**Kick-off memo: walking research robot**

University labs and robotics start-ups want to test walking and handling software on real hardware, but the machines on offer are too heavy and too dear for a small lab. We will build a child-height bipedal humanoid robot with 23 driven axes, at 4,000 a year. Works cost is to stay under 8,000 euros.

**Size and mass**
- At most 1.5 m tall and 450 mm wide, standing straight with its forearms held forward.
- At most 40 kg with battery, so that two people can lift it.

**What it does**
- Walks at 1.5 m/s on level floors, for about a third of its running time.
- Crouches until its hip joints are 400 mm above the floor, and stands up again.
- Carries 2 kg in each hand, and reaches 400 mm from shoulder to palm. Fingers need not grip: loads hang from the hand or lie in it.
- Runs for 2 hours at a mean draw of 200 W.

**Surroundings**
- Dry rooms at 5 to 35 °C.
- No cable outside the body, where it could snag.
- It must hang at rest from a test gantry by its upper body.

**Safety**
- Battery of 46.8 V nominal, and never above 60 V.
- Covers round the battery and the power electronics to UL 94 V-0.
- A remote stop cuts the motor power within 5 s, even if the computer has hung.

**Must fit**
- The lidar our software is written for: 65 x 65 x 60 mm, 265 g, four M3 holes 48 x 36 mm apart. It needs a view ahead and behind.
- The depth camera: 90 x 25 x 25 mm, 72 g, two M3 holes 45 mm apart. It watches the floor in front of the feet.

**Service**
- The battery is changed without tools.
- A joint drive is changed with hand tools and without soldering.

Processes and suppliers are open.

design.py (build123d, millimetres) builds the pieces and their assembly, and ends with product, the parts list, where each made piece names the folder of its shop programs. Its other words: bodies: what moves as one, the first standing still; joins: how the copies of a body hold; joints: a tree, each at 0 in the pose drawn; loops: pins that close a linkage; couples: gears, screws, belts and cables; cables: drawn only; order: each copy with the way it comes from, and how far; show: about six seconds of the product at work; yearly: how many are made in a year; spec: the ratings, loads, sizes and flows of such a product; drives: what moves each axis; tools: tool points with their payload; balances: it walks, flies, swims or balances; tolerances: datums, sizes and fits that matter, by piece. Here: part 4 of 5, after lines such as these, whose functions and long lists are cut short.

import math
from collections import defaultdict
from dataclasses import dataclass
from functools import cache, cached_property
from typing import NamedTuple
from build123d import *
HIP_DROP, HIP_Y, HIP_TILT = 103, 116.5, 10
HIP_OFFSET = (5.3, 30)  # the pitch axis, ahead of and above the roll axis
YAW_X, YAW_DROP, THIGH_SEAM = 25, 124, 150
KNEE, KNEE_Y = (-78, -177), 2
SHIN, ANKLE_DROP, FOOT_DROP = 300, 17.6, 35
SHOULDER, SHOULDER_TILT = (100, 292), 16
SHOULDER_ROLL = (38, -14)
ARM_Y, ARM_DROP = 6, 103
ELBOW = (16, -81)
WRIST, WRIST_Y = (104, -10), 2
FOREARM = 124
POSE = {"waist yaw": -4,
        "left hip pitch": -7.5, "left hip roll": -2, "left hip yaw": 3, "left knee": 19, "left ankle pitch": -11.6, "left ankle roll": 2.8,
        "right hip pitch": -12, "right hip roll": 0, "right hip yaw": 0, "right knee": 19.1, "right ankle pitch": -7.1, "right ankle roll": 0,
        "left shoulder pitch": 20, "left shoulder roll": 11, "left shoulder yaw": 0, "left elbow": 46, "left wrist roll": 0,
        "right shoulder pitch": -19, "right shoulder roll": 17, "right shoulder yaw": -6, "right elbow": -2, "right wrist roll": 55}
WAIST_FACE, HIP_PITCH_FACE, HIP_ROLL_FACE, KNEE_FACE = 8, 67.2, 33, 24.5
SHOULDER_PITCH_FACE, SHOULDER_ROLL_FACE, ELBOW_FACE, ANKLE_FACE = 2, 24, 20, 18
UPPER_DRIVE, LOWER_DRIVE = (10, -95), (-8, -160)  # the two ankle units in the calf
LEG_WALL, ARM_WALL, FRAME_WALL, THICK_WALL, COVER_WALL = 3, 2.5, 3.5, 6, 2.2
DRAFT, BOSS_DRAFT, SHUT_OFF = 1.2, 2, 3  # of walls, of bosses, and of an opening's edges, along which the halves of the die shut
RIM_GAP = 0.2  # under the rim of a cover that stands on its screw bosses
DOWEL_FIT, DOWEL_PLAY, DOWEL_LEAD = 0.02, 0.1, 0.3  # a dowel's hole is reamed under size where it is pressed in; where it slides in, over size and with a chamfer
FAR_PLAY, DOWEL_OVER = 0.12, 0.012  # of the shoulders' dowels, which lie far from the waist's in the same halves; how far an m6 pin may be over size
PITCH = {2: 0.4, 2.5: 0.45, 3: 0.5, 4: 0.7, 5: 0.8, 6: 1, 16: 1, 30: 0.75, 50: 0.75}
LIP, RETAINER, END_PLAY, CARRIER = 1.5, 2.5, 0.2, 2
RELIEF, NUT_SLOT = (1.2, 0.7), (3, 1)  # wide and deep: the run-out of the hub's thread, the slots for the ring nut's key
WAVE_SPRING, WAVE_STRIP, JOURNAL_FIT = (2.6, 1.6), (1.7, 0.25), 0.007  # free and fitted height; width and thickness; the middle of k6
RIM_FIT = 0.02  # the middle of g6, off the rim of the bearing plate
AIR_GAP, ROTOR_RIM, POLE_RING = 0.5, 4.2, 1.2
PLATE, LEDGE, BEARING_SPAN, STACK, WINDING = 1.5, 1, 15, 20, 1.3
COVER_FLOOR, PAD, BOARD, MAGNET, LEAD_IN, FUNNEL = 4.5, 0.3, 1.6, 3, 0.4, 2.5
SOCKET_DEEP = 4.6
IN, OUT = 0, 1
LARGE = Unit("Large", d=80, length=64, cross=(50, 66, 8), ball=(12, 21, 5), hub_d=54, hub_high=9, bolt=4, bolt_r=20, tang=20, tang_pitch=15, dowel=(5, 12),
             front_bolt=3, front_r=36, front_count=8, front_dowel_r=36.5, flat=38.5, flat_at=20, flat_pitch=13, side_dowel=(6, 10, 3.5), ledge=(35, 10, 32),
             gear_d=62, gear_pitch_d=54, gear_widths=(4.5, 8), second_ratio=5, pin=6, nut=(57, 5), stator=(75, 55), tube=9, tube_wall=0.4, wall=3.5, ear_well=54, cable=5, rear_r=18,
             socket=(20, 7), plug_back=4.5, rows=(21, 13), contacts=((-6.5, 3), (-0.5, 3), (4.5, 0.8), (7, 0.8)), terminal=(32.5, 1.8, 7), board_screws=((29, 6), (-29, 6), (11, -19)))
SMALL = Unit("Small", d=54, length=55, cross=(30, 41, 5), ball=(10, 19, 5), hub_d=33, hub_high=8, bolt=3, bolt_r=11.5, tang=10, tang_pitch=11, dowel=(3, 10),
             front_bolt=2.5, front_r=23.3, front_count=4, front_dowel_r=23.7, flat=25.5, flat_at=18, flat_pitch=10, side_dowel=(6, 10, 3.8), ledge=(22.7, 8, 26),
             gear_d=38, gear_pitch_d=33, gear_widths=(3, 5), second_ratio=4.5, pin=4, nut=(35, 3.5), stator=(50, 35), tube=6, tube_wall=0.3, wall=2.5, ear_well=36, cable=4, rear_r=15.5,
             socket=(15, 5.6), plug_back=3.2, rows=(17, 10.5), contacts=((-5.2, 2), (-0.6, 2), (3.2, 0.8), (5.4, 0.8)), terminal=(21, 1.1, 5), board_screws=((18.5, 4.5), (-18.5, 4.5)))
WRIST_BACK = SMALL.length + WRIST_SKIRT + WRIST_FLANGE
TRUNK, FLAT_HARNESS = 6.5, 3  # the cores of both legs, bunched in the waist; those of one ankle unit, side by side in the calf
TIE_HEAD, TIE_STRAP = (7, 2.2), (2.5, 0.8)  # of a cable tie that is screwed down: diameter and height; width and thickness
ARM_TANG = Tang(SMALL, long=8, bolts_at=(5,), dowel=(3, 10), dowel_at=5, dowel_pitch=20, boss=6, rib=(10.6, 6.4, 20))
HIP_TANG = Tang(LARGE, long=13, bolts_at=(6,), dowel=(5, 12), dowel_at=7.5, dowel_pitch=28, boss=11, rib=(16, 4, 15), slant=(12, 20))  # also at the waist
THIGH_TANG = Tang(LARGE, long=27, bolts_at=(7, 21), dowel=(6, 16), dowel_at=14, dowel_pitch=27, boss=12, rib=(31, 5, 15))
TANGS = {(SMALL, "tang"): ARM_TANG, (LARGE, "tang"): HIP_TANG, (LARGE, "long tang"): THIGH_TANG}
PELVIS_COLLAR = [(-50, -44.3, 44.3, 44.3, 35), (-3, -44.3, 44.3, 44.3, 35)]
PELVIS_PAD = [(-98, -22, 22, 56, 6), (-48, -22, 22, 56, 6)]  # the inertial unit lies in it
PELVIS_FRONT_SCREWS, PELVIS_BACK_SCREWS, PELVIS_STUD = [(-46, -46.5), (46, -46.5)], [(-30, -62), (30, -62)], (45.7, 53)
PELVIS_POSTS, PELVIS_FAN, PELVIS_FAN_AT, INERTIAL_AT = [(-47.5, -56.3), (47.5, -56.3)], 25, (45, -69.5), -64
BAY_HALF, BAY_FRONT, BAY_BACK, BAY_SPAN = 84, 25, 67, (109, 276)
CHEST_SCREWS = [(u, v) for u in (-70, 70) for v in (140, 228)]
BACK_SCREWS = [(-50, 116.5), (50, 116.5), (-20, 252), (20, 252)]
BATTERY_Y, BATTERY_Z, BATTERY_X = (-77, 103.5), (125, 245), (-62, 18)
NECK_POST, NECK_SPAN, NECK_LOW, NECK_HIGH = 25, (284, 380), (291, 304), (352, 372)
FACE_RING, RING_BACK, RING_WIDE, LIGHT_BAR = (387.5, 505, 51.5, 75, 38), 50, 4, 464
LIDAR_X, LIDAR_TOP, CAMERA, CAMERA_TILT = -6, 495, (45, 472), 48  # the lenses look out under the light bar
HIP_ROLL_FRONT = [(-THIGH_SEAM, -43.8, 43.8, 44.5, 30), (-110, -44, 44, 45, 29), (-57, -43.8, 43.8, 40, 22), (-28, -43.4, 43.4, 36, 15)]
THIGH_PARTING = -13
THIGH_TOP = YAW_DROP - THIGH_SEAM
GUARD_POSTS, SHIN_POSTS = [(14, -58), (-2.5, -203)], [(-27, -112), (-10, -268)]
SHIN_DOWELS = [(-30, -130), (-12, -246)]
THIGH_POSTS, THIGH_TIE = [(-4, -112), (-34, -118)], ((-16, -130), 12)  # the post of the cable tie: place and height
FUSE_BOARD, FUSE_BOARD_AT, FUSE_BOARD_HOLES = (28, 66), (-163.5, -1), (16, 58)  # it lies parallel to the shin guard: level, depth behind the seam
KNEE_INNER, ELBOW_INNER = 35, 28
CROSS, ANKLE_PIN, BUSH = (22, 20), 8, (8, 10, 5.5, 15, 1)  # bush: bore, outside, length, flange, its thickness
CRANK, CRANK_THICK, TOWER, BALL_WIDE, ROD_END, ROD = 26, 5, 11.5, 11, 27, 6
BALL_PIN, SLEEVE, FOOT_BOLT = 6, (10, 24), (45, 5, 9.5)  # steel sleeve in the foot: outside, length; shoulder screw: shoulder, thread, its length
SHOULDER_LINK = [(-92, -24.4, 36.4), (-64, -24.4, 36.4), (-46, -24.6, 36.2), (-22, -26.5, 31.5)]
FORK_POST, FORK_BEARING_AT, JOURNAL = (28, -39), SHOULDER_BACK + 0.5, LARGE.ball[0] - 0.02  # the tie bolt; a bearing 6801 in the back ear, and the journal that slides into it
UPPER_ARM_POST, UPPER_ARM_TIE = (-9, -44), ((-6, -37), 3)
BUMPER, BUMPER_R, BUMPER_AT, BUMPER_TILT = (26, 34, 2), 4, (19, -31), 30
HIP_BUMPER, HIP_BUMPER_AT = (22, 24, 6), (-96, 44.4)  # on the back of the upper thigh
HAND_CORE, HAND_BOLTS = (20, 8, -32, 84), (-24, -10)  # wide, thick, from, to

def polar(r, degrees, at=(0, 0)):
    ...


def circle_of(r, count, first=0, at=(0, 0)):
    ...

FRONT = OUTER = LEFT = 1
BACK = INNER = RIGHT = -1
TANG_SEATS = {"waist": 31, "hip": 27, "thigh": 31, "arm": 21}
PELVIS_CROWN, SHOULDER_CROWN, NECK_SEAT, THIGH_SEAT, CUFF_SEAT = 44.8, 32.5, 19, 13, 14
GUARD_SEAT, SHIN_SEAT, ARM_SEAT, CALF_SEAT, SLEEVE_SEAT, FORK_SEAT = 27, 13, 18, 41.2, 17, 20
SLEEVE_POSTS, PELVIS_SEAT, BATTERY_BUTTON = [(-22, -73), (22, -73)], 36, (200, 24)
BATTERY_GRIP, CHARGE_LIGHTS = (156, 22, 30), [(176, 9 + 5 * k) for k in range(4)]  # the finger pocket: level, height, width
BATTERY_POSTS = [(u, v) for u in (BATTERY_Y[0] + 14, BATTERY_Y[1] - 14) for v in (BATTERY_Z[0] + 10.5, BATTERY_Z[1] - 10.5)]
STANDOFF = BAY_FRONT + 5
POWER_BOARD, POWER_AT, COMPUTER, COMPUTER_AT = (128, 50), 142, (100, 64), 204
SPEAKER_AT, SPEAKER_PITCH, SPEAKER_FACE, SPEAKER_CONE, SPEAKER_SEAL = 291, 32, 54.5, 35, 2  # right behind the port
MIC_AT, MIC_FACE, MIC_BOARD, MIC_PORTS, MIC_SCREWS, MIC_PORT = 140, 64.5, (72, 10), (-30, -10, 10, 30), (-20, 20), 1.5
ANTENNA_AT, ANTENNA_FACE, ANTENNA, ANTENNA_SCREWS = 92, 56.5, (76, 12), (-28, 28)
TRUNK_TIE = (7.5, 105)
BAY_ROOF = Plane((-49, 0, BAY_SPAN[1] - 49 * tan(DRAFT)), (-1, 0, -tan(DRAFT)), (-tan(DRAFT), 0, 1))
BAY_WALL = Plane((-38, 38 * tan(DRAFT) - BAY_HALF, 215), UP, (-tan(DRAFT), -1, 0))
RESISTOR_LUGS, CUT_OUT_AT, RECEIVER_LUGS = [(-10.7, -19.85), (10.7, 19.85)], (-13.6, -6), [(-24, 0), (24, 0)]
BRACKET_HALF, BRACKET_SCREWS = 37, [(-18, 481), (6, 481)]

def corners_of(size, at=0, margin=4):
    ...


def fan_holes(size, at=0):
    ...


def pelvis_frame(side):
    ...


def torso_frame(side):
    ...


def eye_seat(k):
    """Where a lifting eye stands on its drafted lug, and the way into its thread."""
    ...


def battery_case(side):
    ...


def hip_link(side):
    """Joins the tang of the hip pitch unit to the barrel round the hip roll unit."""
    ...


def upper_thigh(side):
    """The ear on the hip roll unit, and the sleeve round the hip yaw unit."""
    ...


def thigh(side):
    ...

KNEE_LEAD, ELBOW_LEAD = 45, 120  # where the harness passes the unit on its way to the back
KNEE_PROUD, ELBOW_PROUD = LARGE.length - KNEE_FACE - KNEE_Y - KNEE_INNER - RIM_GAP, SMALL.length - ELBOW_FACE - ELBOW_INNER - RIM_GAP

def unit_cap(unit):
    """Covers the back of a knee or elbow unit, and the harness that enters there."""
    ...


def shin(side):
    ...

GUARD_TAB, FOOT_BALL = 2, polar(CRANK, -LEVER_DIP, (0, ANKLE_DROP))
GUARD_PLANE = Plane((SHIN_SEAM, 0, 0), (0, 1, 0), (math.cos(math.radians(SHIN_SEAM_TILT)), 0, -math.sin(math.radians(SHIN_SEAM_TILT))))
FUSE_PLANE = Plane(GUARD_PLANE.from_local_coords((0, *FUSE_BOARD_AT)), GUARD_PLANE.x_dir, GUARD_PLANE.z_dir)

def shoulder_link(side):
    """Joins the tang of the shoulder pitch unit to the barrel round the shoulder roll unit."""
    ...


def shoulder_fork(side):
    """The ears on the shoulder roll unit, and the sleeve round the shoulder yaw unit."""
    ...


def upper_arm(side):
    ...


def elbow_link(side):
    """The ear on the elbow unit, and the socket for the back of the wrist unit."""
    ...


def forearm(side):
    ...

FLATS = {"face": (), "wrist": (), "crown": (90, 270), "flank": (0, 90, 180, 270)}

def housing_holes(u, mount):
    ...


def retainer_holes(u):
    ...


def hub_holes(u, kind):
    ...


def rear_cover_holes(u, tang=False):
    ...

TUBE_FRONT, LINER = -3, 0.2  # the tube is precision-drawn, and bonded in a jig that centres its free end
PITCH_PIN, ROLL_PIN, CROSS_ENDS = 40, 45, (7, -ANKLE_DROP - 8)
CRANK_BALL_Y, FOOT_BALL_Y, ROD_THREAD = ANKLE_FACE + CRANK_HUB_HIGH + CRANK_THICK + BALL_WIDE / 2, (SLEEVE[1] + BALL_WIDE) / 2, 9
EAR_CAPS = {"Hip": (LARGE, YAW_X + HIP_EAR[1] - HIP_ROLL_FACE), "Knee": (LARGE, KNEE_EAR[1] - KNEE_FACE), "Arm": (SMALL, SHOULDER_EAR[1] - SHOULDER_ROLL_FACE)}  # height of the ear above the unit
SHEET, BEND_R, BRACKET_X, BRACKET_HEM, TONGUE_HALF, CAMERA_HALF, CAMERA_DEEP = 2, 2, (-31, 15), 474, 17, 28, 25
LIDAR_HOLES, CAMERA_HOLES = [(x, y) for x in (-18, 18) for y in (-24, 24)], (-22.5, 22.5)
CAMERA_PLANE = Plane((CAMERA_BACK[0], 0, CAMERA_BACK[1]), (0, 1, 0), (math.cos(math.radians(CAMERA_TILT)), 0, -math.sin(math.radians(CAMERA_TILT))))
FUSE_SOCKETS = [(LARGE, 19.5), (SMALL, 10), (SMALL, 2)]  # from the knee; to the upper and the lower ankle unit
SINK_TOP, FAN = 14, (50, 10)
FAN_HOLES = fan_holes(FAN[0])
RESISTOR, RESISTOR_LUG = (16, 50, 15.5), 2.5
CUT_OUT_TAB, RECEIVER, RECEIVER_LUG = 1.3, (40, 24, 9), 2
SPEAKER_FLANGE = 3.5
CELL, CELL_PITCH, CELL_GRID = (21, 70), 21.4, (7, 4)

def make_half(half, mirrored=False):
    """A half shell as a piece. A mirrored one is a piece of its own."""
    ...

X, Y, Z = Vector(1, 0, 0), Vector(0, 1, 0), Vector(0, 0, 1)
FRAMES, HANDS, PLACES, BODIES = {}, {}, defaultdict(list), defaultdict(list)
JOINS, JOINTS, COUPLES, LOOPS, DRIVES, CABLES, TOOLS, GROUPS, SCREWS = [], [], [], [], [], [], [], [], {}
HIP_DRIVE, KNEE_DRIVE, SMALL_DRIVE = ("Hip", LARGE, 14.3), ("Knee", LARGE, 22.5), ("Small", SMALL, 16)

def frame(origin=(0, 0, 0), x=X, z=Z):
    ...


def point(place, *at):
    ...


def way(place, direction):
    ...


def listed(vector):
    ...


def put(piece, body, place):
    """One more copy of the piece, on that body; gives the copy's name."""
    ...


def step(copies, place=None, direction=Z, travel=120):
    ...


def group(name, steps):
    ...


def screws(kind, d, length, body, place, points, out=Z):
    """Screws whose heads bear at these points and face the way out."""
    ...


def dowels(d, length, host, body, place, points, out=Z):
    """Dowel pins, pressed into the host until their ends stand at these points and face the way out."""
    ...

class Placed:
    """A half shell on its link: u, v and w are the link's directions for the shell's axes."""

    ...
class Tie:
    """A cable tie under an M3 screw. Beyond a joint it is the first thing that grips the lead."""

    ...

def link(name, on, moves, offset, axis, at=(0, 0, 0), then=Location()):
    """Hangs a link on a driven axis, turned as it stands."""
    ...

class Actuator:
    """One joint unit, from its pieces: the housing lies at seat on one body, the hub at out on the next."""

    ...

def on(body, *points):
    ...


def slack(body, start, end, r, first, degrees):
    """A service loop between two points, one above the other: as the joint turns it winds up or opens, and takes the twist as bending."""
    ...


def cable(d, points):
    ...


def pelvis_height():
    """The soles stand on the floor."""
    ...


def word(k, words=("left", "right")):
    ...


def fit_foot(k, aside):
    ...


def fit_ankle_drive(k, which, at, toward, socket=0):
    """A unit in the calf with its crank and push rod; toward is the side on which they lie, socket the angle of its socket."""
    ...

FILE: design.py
def fit_leg(k):
    """Gives the hip pitch unit, and the steps that hang the whole leg on it."""
    side, out = word(k), Y * k
    hip, sleeve, upper, lower, title = f"{side} hip", f"{side} upper thigh", f"{side} thigh", f"{side} shin", side.capitalize()
    link(f"{side} hip pitch", "pelvis", hip, Pos(0, k * HIP_PITCH_FACE, -HIP_DROP), Y, then=Rot(0, -HIP_TILT, 0) * Pos(-HIP_OFFSET[0], k * (HIP_Y - HIP_PITCH_FACE), -HIP_OFFSET[1]))
    link(f"{side} hip roll", hip, sleeve, Location(), X * k, X * HIP_ROLL_FACE)
    link(f"{side} hip yaw", sleeve, upper, Pos(YAW_X, 0, -YAW_DROP), Z * k, Z * THIGH_TOP)
    link(f"{side} knee", upper, lower, Pos(KNEE[0], k * KNEE_Y, KNEE[1]) * Rot(0, HIP_TILT, 0), Y, out * KNEE_FACE)
    link(f"{side} ankle pitch", lower, f"{side} ankle", Pos(0, 0, -SHIN), Y)
    link(f"{side} ankle roll", f"{side} ankle", f"{side} foot", Pos(0, 0, -ANKLE_DROP), X * k)

    lead = Vector(polar(1, KNEE_LEAD)[0], 0, polar(1, KNEE_LEAD)[1])
    pitch = Actuator(f"{side} hip pitch", HIP_DRIVE, "pelvis", frame((0, k * HIP_PITCH_FACE, -HIP_DROP), Z, out),
                     hip, frame((HIP_OFFSET[0], k * (HIP_PITCH_FACE - HIP_Y), HIP_OFFSET[1]), Z, out), "tang", "crown").driving()
    roll = Actuator(f"{side} hip roll", HIP_DRIVE, hip, frame(X * HIP_ROLL_FACE, Y, X), sleeve, frame(X * HIP_ROLL_FACE, -Z, X), "flange", "face", tied=k).driving()
    yaw = Actuator(f"{side} hip yaw", HIP_DRIVE, sleeve, frame((YAW_X, 0, -THIGH_SEAM), -X, -Z), upper, frame(Z * THIGH_TOP, X, -Z), "long tang", "flank", tied=1).driving()
    knee = Actuator(f"{side} knee", KNEE_DRIVE, upper, frame((KNEE[0], k * (KNEE_Y + KNEE_FACE), KNEE[1]), lead.cross(out), out), lower, frame(out * KNEE_FACE, -Z, out), "flange", "face").driving()
    high, low = fit_ankle_drive(k, "upper", UPPER_DRIVE, k, 120), fit_ankle_drive(k, "lower", LOWER_DRIVE, -k)
    # Both units work together for pitch and against each other for roll; the ratings are those of the pair.
    # The controller holds each push rod to 1.1 kN, so that the pair gives less toward the ends of the ankle's range.
    DRIVES.append({"joint": f"{side} ankle pitch", "by": high.motor, "with": f"{side} ankle roll", "rated": 22, "peak": 50, "speed": 1720, "brake": False})
    DRIVES.append({"joint": f"{side} ankle roll", "by": low.motor, "with": f"{side} ankle pitch", "rated": 14, "peak": 32, "speed": 1720, "brake": False})

    hip_front, hip_back = (Placed(f"{title} hip link {word(s, ('front', 'back'))}", hip, X * HIP_OFFSET[0], out, Z, X * s) for s in (FRONT, BACK))
    front, back = (Placed(f"Upper thigh {word(s, ('front', 'back'))}", sleeve, X * YAW_X, Y * s, Z, X * s) for s in (FRONT, BACK))
    thigh_outer, thigh_inner = (Placed(f"{title} thigh {word(s, ('outer', 'inner'))}", upper, out * THIGH_PARTING, X, Z, out * s) for s in (OUTER, INNER))
    outer, inner = (Placed(f"{title} shin {word(s, ('outer', 'inner'))}", lower, (0, 0, 0), X, Z, out * s) for s in (OUTER, INNER))
    cap = Placed("Knee cap", upper, (KNEE[0], -k * (KNEE_INNER + RIM_GAP), KNEE[1]), lead.cross(-out), lead, -out)
    guard = Placed("Shin guard", lower, GUARD_PLANE.origin, GUARD_PLANE.x_dir, GUARD_PLANE.y_dir, GUARD_PLANE.z_dir)
    calf, foot = FRAMES[lower], FRAMES[f"{side} foot"]
    bushes = [put("Ankle bush", lower, calf * frame(half.at(0, -SHIN, CROSS[1] / 2 + BUSH[4]), X, -half.w)) for half in (outer, inner)]
    JOINS.extend([bush, half.copy, "press"] for bush, half in zip(bushes, (outer, inner)))

    outer_calf = group(f"{side} outer calf", [outer.step, step(bushes[0], calf, -out, 20), dowels(4, 12, outer.copy, lower, calf, [outer.at(*at, -6) for at in SHIN_DOWELS], -out)])
    # Each ankle unit is set on its two dowels in one half, so that the halves close over their own two only; the screws in the units' backs come last.
    high_drive = group(f"{side} upper ankle drive", high.crank)
    low_drive = group(f"{side} lower ankle drive", [*low.crank, step(low.rod, low.out, Z, 20), low.pin, inner.step, step(bushes[1], calf, out, 20)])
    (x, z), level = THIGH_TIE
    thigh_tie = Tie(LARGE.cable, upper, FRAMES[upper] * frame(thigh_outer.at(x, z, level), (-2, 0, 1), -out))
    board = calf * FUSE_PLANE.location
    fuses, (across, along) = put("Fuse board", lower, board), (size / 2 for size in FUSE_BOARD_HOLES)
    sockets, plugs = ([put(f"{u.name} bus {piece}", lower, board * frame((0, y, BOARD), -X, -Z)) for u, y in FUSE_SOCKETS] for piece in ("socket", "plug"))
    shin_tie = Tie(LARGE.cable, lower, board * frame((k * across, along, BOARD), X * -k), 8)
    pad = FRAMES[sleeve] * frame(back.at(0, *HIP_BUMPER_AT), Y, -X)
    bumper = put("Hip bumper", sleeve, pad)
    JOINS.extend([[bumper, back.copy, "glue"], *[[socket, fuses, "solder"] for socket in sockets], *[[*two, "snap"] for two in zip(plugs, sockets)]])
    leg = group(f"{side} leg", [
        hip_front.step, *roll.onto_wall(),
        front.step, *roll.ear_screws("Hip", front), step(yaw.group, front.link, -X), back.step, back.screws("Cap", 4, 25, SLEEVE_POSTS, SLEEVE_SEAT), *yaw.flat_screws(HIP_ROLL_FRONT[1][2], 12), step(bumper, pad, Z, 10),
        thigh_outer.step, *knee.onto_wall(), *thigh_tie.steps, thigh_inner.step, thigh_inner.tang_bolts(THIGH_TANG, (0, THIGH_TOP), -90, TANG_SEATS["thigh"] + THIGH_PARTING, 60),
        thigh_inner.screws("Cap", 3, 20, THIGH_POSTS, THIGH_SEAT), knee.plug_in, cap.step, cap.screws("Cap", 3, 6, LARGE.rear_bolts, KNEE_PROUD + COVER_WALL),
        step(outer_calf, calf, out), *knee.ear_screws("Knee", outer), step(high_drive, calf, -out), step(low_drive, calf, -out), inner.screws("Cap", 3, 20, SHIN_POSTS, SHIN_SEAT),
        *[half.screws("Button", 3, 8, circle_of(SMALL.rear_r, 3, 60, drive), CALF_SEAT) for half, drive in ((inner, UPPER_DRIVE), (outer, LOWER_DRIVE))],
        step(high.rod, foot, X, 60), high.pin, *fit_foot(k, low.swung),
        step(put("Shoulder screw", f"{side} foot", foot * frame((FOOT_BALL[0], k * (FOOT_BALL_Y + BALL_WIDE / 2), FOOT_BALL[1]), X, out)), foot, out, 62),
        step(put("Lock nut", f"{side} foot", foot * frame((FOOT_BALL[0], -k * (FOOT_BALL_Y + BALL_WIDE / 2), FOOT_BALL[1]), X, -out)), foot, -out, 12),
        step(group(f"{side} fuse board", [step(fuses), step(sockets, board, Z, 8)]), board, Z, 40), screws("Cap", 3, 8, lower, board, [(k * across, -along, BOARD)]), *shin_tie.steps, step(plugs, board, Z, 12),
        guard.step, inner.screws("Cap", 3, 35, GUARD_POSTS, GUARD_SEAT)])

    def fuse_plug(row, x, direction):
        u, y = FUSE_SOCKETS[row]
        return [(lower, board, (x, y, BOARD + SOCKET_DEEP + u.plug_back / 2), direction)]

    cable(LARGE.cable, pitch.passage() + on(hip, ((-8, -k * 30, 34), (-3, 0, 1)), ((-28.5, -k * 28, 34.5), -X)) + roll.coil(320))
    cable(LARGE.cable, roll.passage() + on(sleeve, ((42, 0, -52), -Z), ((52, -6, -72), (2, 1, -3))) + yaw.coil(360))
    cable(LARGE.cable, yaw.passage() + slack(upper, (0, 0, THIGH_TOP - THIGH_TANG.long), (-16, -k * 4, -114), 19, 0, 450 * k) + on(upper, ((-17, -k * 4, -116), (-1, 0, -2))) + thigh_tie.lead(k)
          + [(upper, knee.seat, (0, LARGE.r + 3.5, -50), -Z), (upper, knee.seat, (0, LARGE.r + 3, -LARGE.length), -Z), (upper, knee.seat, (1, LARGE.r - 7, -LARGE.length - 6), -Y)] + knee.plug())
    cable(LARGE.cable, knee.passage() + on(lower, ((-2, k * 30.5, -48), (0, -k, -5)), ((-4, k * 12, -60), -out), ((14, -k * 10, -65), X), ((33, -k * 12, -73), (1, 0, -1)), ((43, -k * 8, -95), -Z), ((31, -k * 2, -119), (-1, 0, -2)))
          + shin_tie.lead(k) + fuse_plug(0, 0, -Y))
    cable(FLAT_HARNESS, fuse_plug(1, -k * 4, X * -k) + on(lower, ((26, -k * 17, -140), (-1, -k, 2)), ((14, -k * 31, -131), (-2, -2 * k, 1)), ((8, -k * 38.6, -122), Z)) + [(*high.plug()[0][:3], Y)])
    # The lower unit's lead crosses behind the upper push rod, in the corner between that unit and the board's post
    cable(FLAT_HARNESS, fuse_plug(2, k * 4, X * k) + on(lower, ((25, k * 16, -156), (-2, k, 2)), ((17.5, k * 17.5, -145.5), (-2, k, 3)), ((15.5, k * 24, -142), out), ((15.5, k * 33, -142), out),
                                                        ((16.5, k * 38.8, -149), -Z), ((14.5, k * 38.8, -157.5), (-1, 0, -1))) + low.plug())
    onto_dowels = {**step(leg), "path": [listed(way(FRAMES[hip], move)) for move in (X * 7, out * 40)]}
    return pitch, [onto_dowels, roll.plug_in, hip_back.step, hip_back.tang_bolts(HIP_TANG, (HIP_PITCH_FACE - HIP_Y, HIP_OFFSET[1]), 0, TANG_SEATS["hip"], 55)]

def fit_arm(k):
    """Gives the shoulder pitch unit, and the steps that hang the whole arm on it."""
    side, out = word(k), Y * k
    shoulder, fork, upper, socket, lower, title = f"{side} shoulder", f"{side} shoulder fork", f"{side} upper arm", f"{side} elbow link", f"{side} forearm", side.capitalize()
    root = Pos(0, k * SHOULDER[0], SHOULDER[1]) * Rot(k * SHOULDER_TILT, 0, 0)
    link(f"{side} shoulder pitch", "torso", shoulder, root, Y)
    link(f"{side} shoulder roll", shoulder, fork, Pos(0, k * SHOULDER_ROLL[0], SHOULDER_ROLL[1]) * Rot(-k * SHOULDER_TILT, 0, 0), X * k, X * SHOULDER_ROLL_FACE)
    link(f"{side} shoulder yaw", fork, upper, Pos(0, k * ARM_Y, -ARM_DROP), Z * k)
    link(f"{side} elbow", upper, socket, Pos(ELBOW[0], 0, ELBOW[1]), Y, out * ELBOW_FACE)
    link(f"{side} wrist roll", socket, lower, Pos(WRIST[0], k * WRIST_Y, WRIST[1]), X * k)

    lead = Vector(polar(1, ELBOW_LEAD)[0], 0, polar(1, ELBOW_LEAD)[1])
    pitch = Actuator(f"{side} shoulder pitch", SMALL_DRIVE, "torso", root * frame(out * SHOULDER_PITCH_FACE, Z * k, out), shoulder, frame(out * SHOULDER_PITCH_FACE, Z, out), "tang", "crown").driving()
    roll = Actuator(f"{side} shoulder roll", SMALL_DRIVE, shoulder, frame((SHOULDER_ROLL_FACE, k * SHOULDER_ROLL[0], SHOULDER_ROLL[1]), Y, X), fork, frame(X * SHOULDER_ROLL_FACE, -Z, X), "flange", "face", tied=k).driving()
    yaw = Actuator(f"{side} shoulder yaw", SMALL_DRIVE, fork, frame((0, k * ARM_Y, -ARM_DROP), X * -k, -Z), upper, frame(z=-Z), "tang", "flank", tied=-k).driving()
    elbow = Actuator(f"{side} elbow", SMALL_DRIVE, upper, frame((ELBOW[0], k * ELBOW_FACE, ELBOW[1]), lead.cross(out), out), socket, frame(out * ELBOW_FACE, X, out), "flange", "face").driving()
    wrist = Actuator(f"{side} wrist roll", SMALL_DRIVE, socket, frame((WRIST[0], k * WRIST_Y, WRIST[1]), Y, X), lower, frame(x=Z, z=X), "tang", "wrist", last=True).driving()

    link_front, link_back = (Placed(f"{title} shoulder link {word(s, ('front', 'back'))}", shoulder, (0, 0, 0), out, Z, X * s) for s in (FRONT, BACK))
    front, back = (Placed(f"{title} shoulder fork {word(s, ('front', 'back'))}", fork, (0, 0, 0), out, Z, X * s) for s in (FRONT, BACK))
    outer, inner = (Placed(f"{title} upper arm {word(s, ('outer', 'inner'))}", upper, (0, 0, 0), X, Z, out * s) for s in (OUTER, INNER))
    ear, clamp = (Placed(f"{title} elbow link {word(s, ('outer', 'inner'))}", socket, out * WRIST_Y, X, Z, out * s) for s in (OUTER, INNER))
    arm_outer, arm_inner = (Placed(f"Forearm {word(s, ('outer', 'inner'))}", lower, (0, 0, 0), X, Z * (-k * s), out * s) for s in (OUTER, INNER))
    cap = Placed("Elbow cap", upper, (ELBOW[0], -k * (ELBOW_INNER + RIM_GAP), ELBOW[1]), lead.cross(-out), lead, -out)
    pad = FRAMES[upper] * Pos(BUMPER_AT[0], 0, BUMPER_AT[1]) * Rot(0, 90 + BUMPER_TILT, 0)
    cuff = FRAMES[lower] * frame(X * FOREARM, X, out)
    bumper, core, hand = put("Elbow bumper", upper, pad), put("Hand core", lower, cuff), put(f"{title} hand", lower, cuff)
    pivot = FRAMES[fork] * frame(-X * FORK_BEARING_AT, Y, -X)
    rings = [put(f"Fork bearing {ring} ring", body, pivot) for ring, body in (("outer", fork), ("inner", shoulder))]
    (x, z), level = UPPER_ARM_TIE
    tie = Tie(SMALL.cable, upper, FRAMES[upper] * frame(outer.at(x, z, level), X, -out))
    JOINS.extend([[bumper, outer.copy, "glue"], [hand, core, "overmould"], [rings[0], back.copy, "press"]])
    TOOLS.append({"on": hand, "at": listed(point(cuff, 60, 0, -14)), "payload_kg": 2})

    seat, flank = TANG_SEATS["arm"], SHOULDER_LINK[0][2] - ARM_Y
    arm = group(f"{side} arm", [
        link_front.step, *roll.onto_wall(),
        front.step, *roll.ear_screws("Arm", front), step(yaw.group, front.link, -X), *yaw.flat_screws(flank, 10, [-k]),
        outer.step, *elbow.onto_wall(), *tie.steps, inner.step, inner.tang_bolts(ARM_TANG, (0, 0), -90, seat, 40), inner.screws("Cap", 3, 25, [UPPER_ARM_POST], ARM_SEAT),
        elbow.plug_in, cap.step, cap.screws("Cap", 3, 6, SMALL.rear_bolts, ELBOW_PROUD + COVER_WALL), step(bumper, pad, Z, 10),
        ear.step, *elbow.ear_screws("Arm", ear), step(wrist.group, ear.link, -out), clamp.step, clamp.tang_bolts(ARM_TANG, (WRIST[0] - WRIST_BACK, WRIST[1]), 180, seat, 40),
        arm_outer.step, step(group(f"{side} hand", [step(core), step(hand, cuff, X, 100)]), cuff, -Z), arm_inner.step, arm_inner.tang_bolts(ARM_TANG, (0, 0), 0, seat, 40),
        arm_inner.screws("Cap", 3, 25, [(FOREARM + along, 0) for along in HAND_BOLTS], CUFF_SEAT)])

    cable(SMALL.cable, pitch.passage() + on(shoulder, ((-8, k * 15.5, 6), (-3, k, 1)), ((-28.5, k * 18.5, 8.8), -X)) + roll.coil(315))
    cable(SMALL.cable, roll.passage() + on(fork, ((29.5, k * 2, -33), (-1, 0, -5))) + yaw.coil(175))
    cable(SMALL.cable, yaw.passage() + slack(upper, (0, 0, -ARM_TANG.long - 1), (0, 0, -33), 11, 45 * k, 280 * k) + tie.lead(-k)
          + on(upper, (cap.at(0, SMALL.r + 2.5, -6), -out), (cap.at(0, SMALL.r + 2.5, ELBOW_PROUD), -out), (cap.at(0, SMALL.r - 3, ELBOW_PROUD + 3.5), -lead)) + elbow.plug())
    cable(SMALL.cable, elbow.passage() + on(socket, ((31.5, k * 25, 6), (3, -k, 1)), ((36.5, k * 13, 8.5), -out)) + [(*wrist.plug()[0][:3], Z)])
    onto_dowels = {**step(arm), "path": [listed(way(FRAMES[shoulder], move)) for move in (X * 6, out * 40)]}
    back_ear = group(f"{side} fork back", [back.step, step(rings, pivot, -Z, 12)])
    return pitch, [onto_dowels, roll.plug_in, link_back.step, link_back.tang_bolts(ARM_TANG, (SHOULDER_PITCH_FACE, 0), 0, seat, 40),
                   step(back_ear, back.link, -X), back.screws("Cap", 4, 30, [FORK_POST], FORK_SEAT), *yaw.flat_screws(flank, 10, [k])]


def fit_battery(rail):
    torso, middle = FRAMES["torso"], sum(BATTERY_Z) / 2
    lid, tub = (Placed(f"Battery case {word(s, ('front', 'back'))}", "torso", (0, 0, 0), Y, Z, X * s) for s in (FRONT, BACK))
    floor = frame((BATTERY_X[0] + COVER_WALL, 10, middle), Y, X)
    cells, guard = put("Battery cells", "torso", torso * floor), put("Battery protection board", "torso", torso * floor * frame((0, CELL_GRID[1] * CELL_PITCH / 2, CELL[1] / 2 + 1.2), X, Y))
    plug = put("Battery plug", "torso", torso * frame((0, BATTERY_Y[0] + COVER_WALL / 2 + 0.1, middle), Y, X))
    wall = torso * Pos(0, BATTERY_Y[1], BATTERY_BUTTON[0]) * Rot(0, 0, DRAFT) * frame(-X * BATTERY_BUTTON[1], X, Y)
    button, nut = put("Power button", "torso", wall), put("Power button nut", "torso", wall * Pos(0, 0, -COVER_WALL))
    for x, pole in ((-2.2, 6), (-6.4, -6)):
        cable(4, on("torso", ((x, -51, 230.2), -Y), ((x, -60, 229), (0, -2, -1)), ((x, -68, 215), -Z), ((x, -68.4, middle + pole), -Z)))
    cable(2, on("torso", ((-24, 93.2, 200), -Y), ((-24, 88, 216), Z), ((-24, 70, 230.5), -Y)))
    level, first = CHARGE_LIGHTS[0]
    lights = put("Charge lights", "torso", torso * Pos(0, BATTERY_Y[1], level) * Rot(0, 0, DRAFT) * frame((-(first + CHARGE_LIGHTS[-1][1]) / 2, -COVER_WALL, 0), X, Y))
    cable(2, on("torso", ((-10, 99.4, level), -Y), ((-10, 90, 190), Z), ((-10, 88, 216), Z), ((-10, 70, 230.5), -Y)))
    cable(2, on("torso", ((-11, -51, 230.2), -Y), ((-11, -68, 215), -Z), ((-2, -70.6, middle), X)))
    JOINS.extend([[cells, tub.copy, "glue"], [lights, tub.copy, "glue"], [guard, cells, "solder"], [lid.copy, rail.copy, "snap"]])
    case = group("battery case", [tub.step, step(button, wall, Z, 15), step(nut, wall, -Z, 10), step(lights, wall, -Z, 8)])
    return step(group("battery", [step(cells), step(guard, torso, Z, 10), step(case, torso, -X), step(plug, torso, X, 30), lid.step,
                                  lid.screws("Tapping", 2.9, 13, BATTERY_POSTS, COVER_WALL)]), torso, Y, 200)


def fit_head():
    torso, face = FRAMES["torso"], FRAMES["torso"] * frame(X * RING_BACK, Y, X)
    shells = [Placed(f"Head shell {word(k)}", "torso", (0, 0, 0), X, Z, Y * k) for k in (LEFT, RIGHT)]
    ring, visor, strip = (put(piece, "torso", face) for piece in ("Face light ring", "Visor window", "LED strip"))
    JOINS.extend([[visor, ring, "glue"], [strip, ring, "glue"], [ring, shells[0].copy, "glue"]])
    eye = torso * CAMERA_PLANE.location
    bracket = put("Sensor bracket", "torso", torso)
    nuts = {k: [put("Clinch nut", "torso", torso * frame((x, k * (BRACKET_HALF - SHEET), z), X, Y * -k)) for x, z in BRACKET_SCREWS] for k in (LEFT, RIGHT)}
    JOINS.extend([nut, bracket, "press"] for nut in nuts[LEFT] + nuts[RIGHT])  # the sheet flows into their undercuts
    sensors = group("head sensors", [step(bracket), *[step(two, torso, Y * -k, 6) for k, two in nuts.items()],
                                     step(put("Depth camera", "torso", eye), eye, Z, 20), screws("Cap", 3, 6, "torso", eye, [(x, 0, -SHEET) for x in CAMERA_HOLES], -Z),
                                     step(put("Lidar", "torso", torso * Pos(LIDAR_X, 0, LIDAR_TOP)), torso, -Z, 60), screws("Cap", 3, 6, "torso", torso, [(LIDAR_X + x, y, LIDAR_TOP + SHEET) for x, y in LIDAR_HOLES])])
    fixed = [[shell.step, shell.screws("Cap", 3, 6, [(0, v) for v in NECK_HIGH], NECK_POST / 2 + COVER_WALL), shell.screws("Cap", 3, 6, BRACKET_SCREWS, BRACKET_HALF + COVER_WALL)] for shell in shells]
    light = {**step(group("face", [step(ring), step(strip, face, -Z, 10)])), "path": [listed(way(torso, move)) for move in ((8, -2, 0), (7, -6, 0), (20, -60, 0))]}
    return [*fixed[0][:2], step(sensors, torso, -Y), fixed[0][2], light, *fixed[1], step(visor, face, Z, 40)]


def fit_robot():
    FRAMES["pelvis"] = pelvis = Pos(0, 0, pelvis_height()) * Rot(0, 0, -90)
    hip_front, hip_back, apron, seat = (Placed(f"Pelvis {piece} {word(s, ('front', 'back'))}", "pelvis", X * (s * gap), Y * s, Z, X * s)
                                        for piece, gap in (("frame", 0), ("cover", RIM_GAP)) for s in (FRONT, BACK))
    link("waist yaw", "pelvis", "torso", Location(), Z)
    torso, middle = FRAMES["torso"], sum(BATTERY_Z) / 2
    waist = Actuator("waist yaw", HIP_DRIVE, "pelvis", frame(Z * WAIST_FACE), "torso", frame(Z * WAIST_FACE, Y), "tang", "flank", harness="Trunk").driving()
    (hips, legs), (shoulders, arms) = zip(*map(fit_leg, (LEFT, RIGHT))), zip(*map(fit_arm, (LEFT, RIGHT)))
    front, back, chest, spine = (Placed(f"Torso {piece} {word(s, ('front', 'back'))}", "torso", (0, 0, 0), Y, Z, X * s) for piece in ("frame", "cover") for s in (FRONT, BACK))
    sensor = put("Inertial unit", "pelvis", pelvis * frame((PELVIS_PAD[0][3] - FRAME_WALL, 0, INERTIAL_AT), Y, -X))
    inlet = put("Battery socket", "torso", torso * frame((0, FRAME_WALL / 2 - BAY_HALF + 0.1, middle), Y, X))
    roof, wall = torso * BAY_ROOF.location, torso * BAY_WALL.location
    resistor, cut_out, receiver = put("Brake resistor", "torso", roof), put("Brake cut-out", "torso", roof * Pos(*CUT_OUT_AT)), put("Stop receiver", "torso", wall)
    blower = put("Pelvis fan", "pelvis", pelvis * frame((-PELVIS_FAN_AT[0], 0, PELVIS_FAN_AT[1]), Y, X))
    trunk_tie = Tie(TRUNK, "torso", torso * frame((STANDOFF, *TRUNK_TIE), -Y, X))

    def facing(x, z, *pieces):
        return [put(piece, "torso", torso * frame((x, 0, z), Y, X)) for piece in pieces]

    boards, fan = facing(STANDOFF, POWER_AT, "Power board") + facing(STANDOFF, COMPUTER_AT, "Computer"), facing(STANDOFF + SINK_TOP, COMPUTER_AT, "Computer fan")
    speaker, mics = facing(SPEAKER_FACE, SPEAKER_AT, "Speaker", "Speaker gasket"), facing(MIC_FACE, MIC_AT, "Microphone array", "Microphone gasket")
    JOINS.extend([[sensor, hip_front.copy, "glue"], [*speaker, "glue"], [*mics, "glue"]])
    sealed = [group(name, [step(part), step(gasket, torso, X, 10)]) for name, (part, gasket) in (("speaker", speaker), ("microphones", mics))]
    breast = group("chest", [chest.step, *[step(copy, torso, -X, 80) for copy in (*sealed, *facing(ANTENNA_FACE, ANTENNA_AT, "Stop antenna"))],
                             chest.screws("Tapping", 2.9, 9.5, corners_of((SPEAKER_PITCH, SPEAKER_PITCH), SPEAKER_AT, 0), SPEAKER_FACE - SPEAKER_FLANGE, -1),
                             chest.screws("Tapping", 2.9, 9.5, [(u, MIC_AT) for u in MIC_SCREWS], MIC_FACE - BOARD, -1),
                             chest.screws("Tapping", 2.9, 9.5, [(u, ANTENNA_AT) for u in ANTENNA_SCREWS], ANTENNA_FACE - BOARD, -1)])
    eyes = [torso * Plane(back.at(*at), Y.cross(back.at(*into)), -back.at(*into)).location for at, into in map(eye_seat, (LEFT, RIGHT))]

    top = STANDOFF + BOARD + 3
    for pole in (-3.6, 3.6):
        cable(5, on("torso", ((0, -BAY_HALF - 6.6, middle + pole), X), ((20, -BAY_HALF - 6, middle - 4 + pole), (2, 0, -1)), ((32, -BAY_HALF + 2, 168 + pole), (1, 1, -1)), ((top, -56, POWER_AT + pole), Y)))
    cable(2, on("torso", ((top, 28, COMPUTER_AT - 24), X), ((STANDOFF + SINK_TOP + 5, 26, COMPUTER_AT - 14), Z)))
    tang, fork = Z * (WAIST_FACE + HIP_TANG.long + 1), WAIST_FACE - LARGE.length - 2  # the trunk parts under the waist
    above, below = trunk_tie.lead(), on("pelvis", ((0, 0, fork), -Z))
    cable(TRUNK, above + on("torso", ((22, 0, 91), (-3, 0, -1))) + slack("torso", (8, 0, 88), tang, 18, 110, 450) + on("torso", (tang, -Z)) + below)
    cable(LARGE.cable, below + on("pelvis", ((-13, 12, fork - 1), Y)) + [(*waist.plug(x=-6)[0][:3], X)])
    cable(LARGE.cable, [(*waist.plug(OUT, 6)[0][:3], X)] + on("pelvis", ((24, 3, -65), (1, -1, -1))) + hips[0].plug())
    cable(LARGE.cable, below + on("pelvis", ((-22, -0.5, -70), (-1, 0, -1))) + hips[1].plug())
    cable(2, below + on("pelvis", ((PELVIS_PAD[0][3] - FRAME_WALL - 5, 0, INERTIAL_AT), X)))
    for y in (-6, -8):
        cable(1.2, below + on("pelvis", ((FAN[1] - PELVIS_FAN_AT[0], y, fork - 1), -X)))
    cable(2.5, on("torso", ((top + 3, 41, COMPUTER_AT - 20), (1, 0, -2)), ((top + 22, 30, POWER_AT), (0, -1, -2)), ((top + 13, 8, POWER_AT - 28), (-1, -1, -1))) + above)
    for k, shoulder in zip((LEFT, RIGHT), shoulders):
        cable(LARGE.cable, on("torso", ((top, k * 10, POWER_AT - 20), -Z)) + above)
        cable(SMALL.cable, on("torso", ((top, k * 46, POWER_AT + 20), Z), ((top, k * 53, 174), Z), ((top + 3, k * 50, 246), (0, -k, 2)), ((34, k * 32, 269), (-4, -k, 1)), ((20, k * 31, 270), -X)) + shoulder.plug())
        flank = on("torso", ((top + 4, -38, POWER_AT + 4 + 2.5 * k), (1, -1, 0)), ((top + 9, -62, 170 + 2 * k), (0, -1, 2)), ((31, -88, 205 + 2 * k), (-1, -1, 2)), ((0, -90, 243 + 2 * k), (-2, 0, 1)), ((-49 - 2 * k, -88, 272), (-1, 1, 3)), ((-50 - 2 * k, -60, 284), Y))
        behind = on("torso", ((-62, -20, 287), Y), ((-62, 24, 287), Y), ((-55, 35, 284), X)) * (k == LEFT)
        cable(2.5, flank + behind + [("torso", roof, (0, -k * (RESISTOR[1] / 2 - 1), 8), Y * k)])
    signals = on("torso", ((0, -BAY_HALF - 4, middle + 8), (0, -1, 1)))
    to_computer = on("torso", ((30, -BAY_HALF - 4, 222), X), ((top + 12, -60, 214), Y), ((STANDOFF + 11, -40, 212), (-1, 1, 0)))
    cable(2, signals + to_computer)
    cable(2, signals + [("torso", wall, (-12, -10, 5), Y)])
    cable(2, [("torso", wall, (6, -10, 5), -Y)] + to_computer)
    cable(2, [("torso", wall, (18, -7, 6), X)] + on("torso", ((-40, -88, 270), Z), ((-37, -60, 279), Y), ((-35.4, -30, 285), Y)) + [("torso", roof, (CUT_OUT_AT[0], CUT_OUT_AT[1] + 14, 3), (0, -1, -1))])
    cable(1.8, [("torso", wall, (-18, -7, 6), -X)] + on("torso", ((-10, -90, 150), (1, 0, -2)), ((24, -80, 104), (1, 1, -1)), ((ANTENNA_FACE - 6, -44, ANTENNA_AT), (1, 3, 0)), ((ANTENNA_FACE - BOARD, -35, ANTENNA_AT), (1, 1, 0))))
    for y in (-12, 12):
        cable(3, on("torso", ((top, y, POWER_AT + 20), Z), ((top, y, COMPUTER_AT - 28), Z)))
    for pole in (-1, 1):
        cable(1.5, on("torso", ((top, 34 + pole, COMPUTER_AT + 24), Z), ((SPEAKER_FACE - 14, 26, SPEAKER_AT - 14 + 2 * pole), (0, -1, 1)), ((SPEAKER_FACE - 14, 13, SPEAKER_AT - 4 + 2 * pole), -Y)))
    cable(3, on("torso", ((STANDOFF + 11, -40, COMPUTER_AT - 14), X), ((58, -38, 165), -Z), ((MIC_FACE - BOARD, -34, MIC_AT), (1, 0, -1))))
    for k, end, heading in ((LEFT, (LIDAR_X + 30, 26, LIDAR_TOP - 35), Z), (RIGHT, (CAMERA[0] - 8, -38, CAMERA[1] - 9), Z), (LEFT, (RING_BACK - 2, 47, 440), X)):
        cable(2.5, on("torso", ((top, k * 38, COMPUTER_AT + 24), Z), ((24, k * 31, 273), -X), ((2, k * 5.5, NECK_SPAN[0]), Z), ((4, k * 4, NECK_SPAN[1]), Z), ((30, k * 5, 391), (2, 0, 1)),
                      ((34, k * 33, 411), (0, k, 1)), ((34, k * 44, 434), Z), (end, heading)))

    steps = [step(hip_back.copy), step(blower, pelvis, X, 60), hip_back.screws("Cap", 2.5, 16, fan_holes(PELVIS_FAN, PELVIS_FAN_AT[1])[1::2], PELVIS_FAN_AT[0] - FAN[1], -1),
             *[step(unit.group, pelvis, X) for unit in (*hips[::-1], waist)], step(group("pelvis front", [hip_front.step, step(sensor, pelvis, -X, 60)]), pelvis, X),
             hip_back.screws("Cap", 4, 45, PELVIS_POSTS, PELVIS_SEAT), *[s for hip in hips for s in hip.flat_screws(PELVIS_CROWN, 12)], *waist.flat_screws(PELVIS_COLLAR[0][2], 12),
             apron.step, hip_front.screws("Tapping", 2.9, 19, PELVIS_FRONT_SCREWS, PELVIS_STUD[0] - 5, -1), seat.step, seat.screws("Cap", 3, 8, PELVIS_BACK_SCREWS, PELVIS_STUD[1] - RIM_GAP + COVER_WALL),
             back.step, *[step(unit.group, torso, X) for unit in shoulders], step([put("Neck post", "torso", torso), inlet], torso, X), front.step,
             back.tang_bolts(HIP_TANG, (0, WAIST_FACE), 90, TANG_SEATS["waist"], 60), back.screws("Cap", 3, 40, [(0, v) for v in NECK_LOW], NECK_SEAT),
             *[s for unit in shoulders for s in unit.flat_screws(SHOULDER_CROWN, 12)],
             step([resistor, cut_out], roof, Z, 30), screws("Cap", 3, 6, "torso", roof, [*[(*at, RESISTOR_LUG) for at in RESISTOR_LUGS], (*CUT_OUT_AT, CUT_OUT_TAB)]),
             step(receiver, wall, Z, 20), screws("Cap", 3, 6, "torso", wall, [(*at, RECEIVER_LUG) for at in RECEIVER_LUGS]), *trunk_tie.steps, step(boards, torso, X, 30),
             front.screws("Cap", 3, 8, corners_of(POWER_BOARD, POWER_AT) + corners_of(COMPUTER, COMPUTER_AT), STANDOFF + BOARD),
             step(fan, torso, X, 20), front.screws("Cap", 3, 16, [(u, COMPUTER_AT + v) for u, v in FAN_HOLES], STANDOFF + SINK_TOP + FAN[1]),
             step(breast, torso, X), front.screws("Tapping", 2.9, 13, CHEST_SCREWS, BAY_FRONT - FRAME_WALL, -1), spine.step, spine.screws("Cap", 3, 8, BACK_SCREWS, BAY_BACK + 3 + COVER_WALL),
             fit_battery(front), *fit_head(), step([put("Lifting eye", "torso", eye) for eye in eyes], eyes[0], Z, 15), *[s for limb in (*arms, *legs) for s in limb]]
    return GROUPS + steps


ORDER = fit_robot()

# ================================================================ what the pieces are
CAST, PLASTIC, BAR = "aluminium A380", "PC-ABS", "aluminium 6061-T6"
LINK_SHELLS = (pelvis_frame, torso_frame, hip_link, upper_thigh, thigh, shin, shoulder_link, shoulder_fork, upper_arm, elbow_link, forearm)
SILVER, BLACK, BLACK_PLASTIC, ANODISED = "#c3c6ca paint", "#1d1e21 paint", "#1a1b1e plastic", "#1b1c1f anodised"


def made(material, finish, *names):
    return {name: {"folder": name.lower().replace(" ", "_"), "material": material, "finish": finish} for name in names if name in PLACES}


def halves(*stems):
    return [name for name in PLACES for stem in stems if name.lower().removeprefix("left ").removeprefix("right ").rpartition(" ")[0] == stem and name != "Shin guard"]


def bought(name, material, finish, grams, holes=(), d=3):
    threads = [{"male": False, "d": d, "pitch": PITCH[d], "from": list(a), "to": list(b)} for a, b in holes]
    return {"bought": name, "material": material, "finish": finish, "grams": grams, **({"threads": threads} if threads else {})}


def threaded(pieces, male, d, start, end):
    return {name: {**piece, "threads": [{"male": male, "d": d, "pitch": PITCH[d], "from": [0, 0, start], "to": [0, 0, end]}]} for name, piece in pieces.items()}


def grommet(u, cable):
    return bought(f"slit flared grommet for a cable of {cable} in a hole of {u.tube + 1}", "TPE", "black rubber", 0.2)


def hub_kinds(u):
    return [kind for kind in ("flange", "tang", "long tang", "crank") if f"{u.name} {kind} hub" in PLACES]


def unit_pieces(u, bearing, static, motor, amps, grams):
    size, (bore, outside, wide) = u.name, u.cross
    roller, gears = f"crossed roller bearing {bore} x {outside} x {wide}, sealed, static {static} kN", f"hollow two-stage planetary reducer set, size {u.gear_d}"
    motor = f"frameless torque motor {u.stator[0]} x {STACK}, inner rotor, with terminal pins and thermistor, 48 V, {motor}"
    stages = {f"{gearing} {piece}": bought(gears, "case-hardened steel", "steel", weight)
              for gearing, of, _ in (HIP_DRIVE, KNEE_DRIVE, SMALL_DRIVE) if of is u for piece, weight in (("sun gear", grams[f"{gearing} sun"]), ("first planet stage", grams["first stage"]))}
    return {
        **made(BAR, ANODISED, f"{size} housing", f"{size} flank housing", f"{size} crown housing", f"{size} bearing retainer", f"{size} rear cover", "Wrist housing", "Wrist rear cover"),
        **threaded(made("aluminium 7075-T6", "aluminium", *[f"{size} {kind} hub" for kind in hub_kinds(u)]), True, bore, u.hub_back, u.cross_back - RELIEF[0] / 2),
        **threaded(made(BAR, "aluminium", f"{size} ring nut"), False, bore, u.hub_back, u.cross_back),
        **made(BAR, "aluminium", f"{size} bearing plate"),
        **made("steel C45", "steel", f"{size} rotor shaft"),
        **made("stainless steel 304", "stainless steel", f"{size} cable tube"),
        **made("FR4", "green", f"{size} driver board"),
        **stages,
        f"{size} ring gear": bought(gears, "nitrided steel", "steel", grams["ring gear"]),
        f"{size} second planet": bought(gears, "case-hardened steel", "steel", grams["planet"]),
        f"{size} motor stator": bought(motor, "laminated silicon steel and copper", "copper", grams["stator"]),
        f"{size} motor rotor": bought(motor, "steel with neodymium magnets", "nickel", grams["rotor"]),
        f"{size} output bearing outer ring": bought(roller, "bearing steel", "ground steel", grams["roller"]),
        f"{size} output bearing inner ring": bought(roller, "bearing steel", "ground steel", grams["roller"]),
        f"{size} rotor bearing outer ring": {"bought": f"BEARING {bearing}"},
        f"{size} rotor bearing inner ring": {"bought": f"BEARING {bearing}"},
        f"{size} wave washer": {**bought(f"gapped wave spring for bearing {bearing}, {WAVE_SPRING[0]} free, 20 N at {WAVE_SPRING[1]}", "spring steel", "blackened steel", 0.2), "flexible": True},
        f"{size} rotor encoder magnet": bought(f"multipole encoder ring magnet {2 * u.pole_r + ROTOR_RIM:g} x {2 * u.pole_r - ROTOR_RIM:g} x {POLE_RING}", "neodymium", "nickel", round(u.pole_r / 4.2, 1)),
        f"{size} output encoder magnet": bought(f"encoder ring magnet {u.tube + 4} x {u.tube} x {MAGNET}, magnetised across", "neodymium", "nickel", 1.3),
        f"{size} grommet": grommet(u, u.cable),
        **{f"{size} {kind} liner": bought(f"thin-walled PTFE sleeving {u.tube - 2 * u.tube_wall:g} x {LINER}, cut to length, one end widened", "PTFE", "white plastic", round(u.tube / 12, 1))
           for kind in hub_kinds(u) if kind != "crank"},
        f"{size} bus socket": bought(f"keyed board socket, 2 power contacts {amps} A and 2 signal contacts", "PA6", "black plastic", round(amps / 13, 1)),
        f"{size} bus plug": bought(f"keyed angled plug with latch, 2 power contacts {amps} A and 2 signal contacts", "PA6", "black plastic", round(amps / 13, 1)),
        f"{size} thermal pad": bought(f"insulating thermal pad {u.board_d} x {PAD}", "silicone", "grey rubber", round(u.board_d ** 2 / 2000)),
    }


PIECES = {
    **made(CAST, BLACK, *halves("pelvis frame", "torso frame", "hip link"), "Foot frame"),
    **made(CAST, SILVER, *halves("upper thigh", "thigh", "shin", "shoulder link", "shoulder fork", "upper arm", "elbow link", "forearm")),
    **made(PLASTIC, SILVER, *[f"{kind} ear cap" for kind in EAR_CAPS]),
    **made(PLASTIC, BLACK_PLASTIC, *halves("head shell"), "Foot cover"),
    **made("PC-ABS V0", SILVER, *halves("battery case", "torso cover", "pelvis cover"), "Shin guard"),
    **made("PC-ABS V0", BLACK_PLASTIC, "Knee cap", "Elbow cap"),
    **made("PC", "#22c8ff plastic", "Face light ring"),
    **made("PC", "#0c2440 plastic", "Visor window"),
    **made("rubber", "black rubber", "Left hand", "Right hand", "Sole", "Elbow bumper", "Hip bumper"),
    **made("foam", "black foam", "Speaker gasket", "Microphone gasket"),
    **made("FR4", "green", "Power board", "Fuse board"),
    **made(BAR, "aluminium", "Hand core", "Neck post"),
    **made("aluminium 5052-H32", ANODISED, "Sensor bracket"),
    **made("steel C45", "blackened steel", "Ankle cross", "Ankle crank", "Foot sleeve", "Upper push rod", "Lower push rod"),
    **unit_pieces(LARGE, 6801, 7.2, "2.1 N m, 6.5 N m peak", 40, {"Hip sun": 19, "Knee sun": 3.5, "first stage": 56, "planet": 20, "ring gear": 92, "stator": 290, "rotor": 125, "roller": 42}),
    **unit_pieces(SMALL, 6800, 3, "0.75 N m, 1.8 N m peak", 20, {"Small sun": 1.7, "first stage": 18, "planet": 4.7, "ring gear": 25, "stator": 145, "rotor": 70, "roller": 11}),
    "Trunk grommet": grommet(LARGE, TRUNK),
    **{f"Cable tie {d}": bought(f"cable tie {TIE_STRAP[0]} wide with a mounting head for M3", "PA6", "black plastic", 0.4) for d in (SMALL.cable, LARGE.cable, TRUNK)},
    "Fork bearing outer ring": {"bought": "BEARING 6801"},
    "Fork bearing inner ring": {"bought": "BEARING 6801"},
    "Ankle pitch pin": {"bought": f"ISO2338 {ANKLE_PIN}x{PITCH_PIN}"},
    "Ankle roll pin": {"bought": f"ISO2338 {ANKLE_PIN}x{ROLL_PIN}"},
    "Ankle bush": bought("flanged composite bush 8 x 10 x 5.5, flange 15", "steel, lined with bronze and PTFE", "bronze", 2),
    "Rod end": bought("female rod end M6 with a wide ball, bore 6, tilt 22 degrees", "steel", "blackened steel", 10, [((0, 0, -ROD_END), (0, 0, 10 - ROD_END))], ROD),
    "Rod end ball": bought("female rod end M6 with a wide ball, bore 6, tilt 22 degrees", "bearing steel", "blackened steel", 6),
    "Shoulder screw": {**bought(f"shoulder screw {BALL_PIN} x {FOOT_BOLT[0]}, M5, ISO 7379, 12.9", "alloy steel", "blackened steel", 14),
                       "threads": [{"male": True, "d": 5, "pitch": PITCH[5], "from": [0, 0, -FOOT_BOLT[0]], "to": [0, 0, -FOOT_BOLT[0] - FOOT_BOLT[2]]}]},
    "Lock nut": {"bought": "ISO7040 M5"},
    "Clinch nut": bought("self-clinching nut M3", "steel", "zinc-plated steel", 0.4, [((0, 0, -1.4), (0, 0, 1.6))]),
    "Lifting eye": {**bought("eye bolt M5", "steel", "blackened steel", 6), "threads": [{"male": True, "d": 5, "pitch": PITCH[5], "from": [0, 0, 0], "to": [0, 0, -8]}]},
    "Lidar": bought("3D lidar 65 x 65 x 60, 360 x 59 degrees, 12 V 6.5 W", "aluminium and glass", "#15263c plastic", 265, [((*at, 0), (*at, -5)) for at in LIDAR_HOLES]),
    "Depth camera": bought("depth camera 90 x 25 x 25, USB 5 V", "aluminium and glass", "black plastic", 72, [((x, 0, 0), (x, 0, 5)) for x in CAMERA_HOLES]),
    "LED strip": bought("LED strip on flexible board, blue, 12 V 2 W", "polyimide", "#22c8ff plastic", 4),
    "Computer": bought("single-board computer, 8 cores, Wi-Fi 6, inertial unit, RS-485, heat sink, 12 V 20 W", "FR4 and aluminium", "green", 190, [((*at, SINK_TOP), (*at, SINK_TOP - 8)) for at in FAN_HOLES]),
    "Computer fan": bought("fan 50 x 50 x 10, 12 V 1 W", "PBT", "black plastic", 24),
    "Pelvis fan": bought("axial fan 25 x 25 x 10, 12 V 0.8 W", "PBT", "black plastic", 7),
    "Brake resistor": bought("wire-wound resistor in aluminium case, 2.2 ohm, 50 W, pulses to 500 J", "aluminium and ceramic", "gold anodised", 30),
    "Brake cut-out": bought("bimetal thermal cut-out in a TO-220 case, opens at 90 C, 48 V 0.5 A", "copper and PPS", "black plastic", 2),
    "Stop receiver": bought("radio stop receiver 868 MHz with a halt output, a timed relay contact and a watchdog input, 5 V", "PC and FR4", "black plastic", 14),
    "Stop antenna": bought(f"dipole antenna 868 MHz on a board {ANTENNA[0]} x {ANTENNA[1]}, with coaxial lead", "FR4", "green", 4),
    "Charge lights": bought("four green LEDs on a board 22 x 6", "FR4", "#46e08a plastic", 1),
    "Speaker": bought("full-range loudspeaker 40 x 40 x 22, 8 ohm, 5 W", "steel and neodymium", "black", 45),
    "Microphone array": bought(f"array of four bottom-port microphones on a board {MIC_BOARD[0]} x {MIC_BOARD[1]}", "FR4", "green", 4),
    "Inertial unit": bought("six-axis inertial unit on a board 22 x 16, RS-485", "FR4", "green", 5),
    "Battery cells": bought("lithium battery, 13S2P block of 21700 cells, 46.8 V 9 Ah, 421 Wh", "lithium-ion cells", "#3f7fbf plastic", 1950),
    "Battery protection board": bought("13S protection and balancing board with thermistor, precharge, main switch, stop input and RS-485, 60 A", "FR4", "green", 110),
    "Battery plug": bought("blade plug, 2 poles 60 A and 6 signal contacts", "PA6 and copper", "black plastic", 10),
    "Battery socket": bought("blade socket, 2 poles 60 A and 6 signal contacts", "PA6 and copper", "black plastic", 16),
    "Power button": {**bought("push button M16 x 1", "PC", "black plastic", 5), "threads": [{"male": True, "d": 16, "pitch": PITCH[16], "from": [0, 0, 0], "to": [0, 0, -9]}]},
    "Power button nut": bought("panel nut M16 x 1", "brass", "nickel", 3, [((0, 0, 0), (0, 0, -3))], 16),
    **SCREWS,  # metric screws are of class 12.9 or 10.9; they, the ring nuts and the push rods have a locking patch on their threads
}

def reamed(holes, hand=1):
    """The dowels' holes among these. The position zones of two mating holes together are the least play on the pin."""
    places = [(Vector(hole.at) + Vector(hole.along) * 1.5, max(hole.d - round(hole.d), DOWEL_PLAY)) for hole in holes if hole.flat]
    return [{"at": listed((hand * at.X, at.Y, at.Z)), "size": "H7", "position": round((play - DOWEL_OVER) / 2, 3)} for at, play in places]


def unit_tolerances(u):
    """The seats of bearings, gears, stator, tangs and pins, the pilots, and the lengths that set the wave spring."""
    bearing, general, size = (u.cross_back - RETAINER) / 2, {"general": "ISO 2768-mK"}, u.name
    def housing(mount):
        return {**general, "datums": [[*polar(u.r - 1, 10), -RETAINER], [u.cross[1] / 2, 0, bearing]],
                "features": [{"at": [u.cross[1] / 2, 0, bearing], "size": "H7", "ra": 0.8}, {"at": [0, u.cross[1] / 2 - 0.5, u.cross_back], "place": 0.03},
                             {"at": [*polar(u.gear_d / 2, 45), u.first_front], "size": "H7", "position": 0.03}, {"at": [u.stator[0] / 2, 0, u.stack_front - STACK / 2], "size": "H7", "position": 0.05},
                             {"at": [0, u.gear_d / 2 - 0.7, u.plate_front - PLATE], "place": 0.05}, {"at": [*polar(u.r, 45), -RETAINER - 3], "size": "h9"},
                             *[{"at": [*polar(u.flat, a), 5 - u.flat_at], "place": 0.02} for a in FLATS[mount]], *reamed(housing_holes(u, mount))]}
    def hub(kind):
        tang = TANGS.get((u, kind))
        return {**general, "datums": [[u.hub_d / 2 - 0.5, 0, -LIP], [u.cross[0] / 2, 0, bearing]],
                "features": [{"at": [u.cross[0] / 2, 0, bearing], "size": "h6", "ra": 0.8}, *[{"at": listed((*at, u.hub_back + u.pin)), "size": "H7", "position": 0.04} for at in u.pins],
                             {"at": [-u.hub_d / 2, 0, -LIP / 2], "size": "h8", "position": 0.03}, {"at": [u.tube / 2 + 0.025, 0, bearing], "size": "H8", "position": 0.05},
                             *[{"at": [0, k * u.tang, tang.dowel_at], "place": 0.02} for k in (-1, 1) if tang], *reamed(hub_holes(u, kind))]}
    retainer = {**general, "features": [{"at": [0, u.cross[1] / 2 - 1, -LIP], "place": 0.03}, {"at": [*polar(u.r, 10), -LIP], "size": "h8"},
                                        {"at": [*polar(u.cross[1] / 2 + 0.04, 10), -LIP - 0.4], "size": "H8", "position": 0.03}, *reamed(retainer_holes(u))]}
    seat, rim = u.ball[1] / 2, [(u.gear_d - RIM_FIT) / 2, 0, u.plate_front - 0.5]
    plate = {**general, "datums": [[seat + 4, 0, u.plate_front], rim],
             "features": [{"at": rim, "size": "js6"}, *[{"at": [seat, 0, z], "size": "H7", "position": 0.02, "ra": 0.8} for z in (u.plate_front - 3, u.boss_back + 3)],
                          *[{"at": [r, 0, z], "place": 0.05} for r, z in ((seat + 4, u.plate_front - PLATE), (seat - 0.4, u.plate_front - u.ball[2]), (seat - 0.4, u.boss_back + u.ball[2] + WAVE_SPRING[1]))]]}
    journal = [(u.ball[0] + JOURNAL_FIT) / 2, 0, u.plate_front - 3]
    shaft = {**general, "datums": [[journal[0] + 0.6, 0, u.boss_back], journal],
             "features": [{"at": journal, "size": "js6", "ra": 0.8}, {"at": [*polar(u.nose_d / 2, 45), u.plate_front + 0.4], "size": "js6", "position": 0.02},
                          {"at": [u.seat_d / 2, 0, u.boss_back - 4.5], "size": "h7", "position": 0.03},
                          *[{"at": [r, 0, z], "place": 0.05} for r, z in ((u.nose_d / 2 + 0.03, u.plate_front - 0.1), (u.seat_d / 2 + 0.5, u.boss_back - 2))]]}
    cover = {**general, "features": [{"at": [0, -u.stator[0] / 2 + 0.02, 2 - u.length], "size": "js7"}]}
    wrist_cover = {**general, "features": [*cover["features"], *reamed(rear_cover_holes(u, True)), *[{"at": [k * u.tang, 0, -WRIST_BACK - ARM_TANG.dowel_at], "place": 0.02} for k in (-1, 1)]]}
    return {f"{size} housing": housing("face"), f"{size} flank housing": housing("flank"), f"{size} crown housing": housing("crown"), **{f"{size} {kind} hub": hub(kind) for kind in hub_kinds(u)},
            f"{size} bearing retainer": retainer, f"{size} bearing plate": plate, f"{size} rotor shaft": shaft, f"{size} rear cover": cover,
            **({"Wrist housing": housing("wrist"), "Wrist rear cover": wrist_cover} if u is SMALL else {})}


def casting_tolerances(shell):
    """Dowel holes, pilots, bearing seats and the cheeks that grip a housing; those that face the other half are cut in one set-up."""
    sizes = {}
    for name in halves(shell.__name__.replace("_", " ")):
        half, hand = shell(FRONT if name.endswith(("front", "outer")) else BACK), HANDS[name]
        fits = [(*polar((seat.journal or seat.size) / 2, 100, seat.at), seat.w + 0.3 * seat.way, seat.fit) for seat in half.seats if seat.fit]
        sizes[name] = {"general": "ISO 2768-mK", "features": [*reamed(half.holes, hand), *[{"at": listed((hand * u, v, w)), "size": fit, "position": 0.06 if fit == "H9" else 0.03} for u, v, w, fit in fits],
                                                              *[{"at": listed((hand * u, v, w)), "place": 0.02} for u, v, w in half.cheeks]]}
    return sizes


def pose(seconds, **angles):
    return {"move": {name: angles.get(name.replace(" ", "_"), angle) - angle for name, angle in POSE.items()}, "seconds": seconds}


if __name__ == "__main__":
    assembly = Compound(children=[
        *[at * make_half(battery_case(BACK), mirrored=True) for at in PLACES["Battery case back"]],  # Battery case back
        *[at * make_half(battery_case(FRONT)) for at in PLACES["Battery case front"]],  # Battery case front
        *[at * make_half(unit_cap(SMALL)) for at in PLACES["Elbow cap"]],  # Elbow cap
        *[at * make_half(elbow_link(INNER)) for at in PLACES["Left elbow link inner"]],  # Left elbow link inner
        *[at * make_half(elbow_link(INNER), mirrored=True) for at in PLACES["Right elbow link inner"]],  # Right elbow link inner
        *[at * make_half(elbow_link(OUTER), mirrored=True) for at in PLACES["Left elbow link outer"]],  # Left elbow link outer
        *[at * make_half(elbow_link(OUTER)) for at in PLACES["Right elbow link outer"]],  # Right elbow link outer
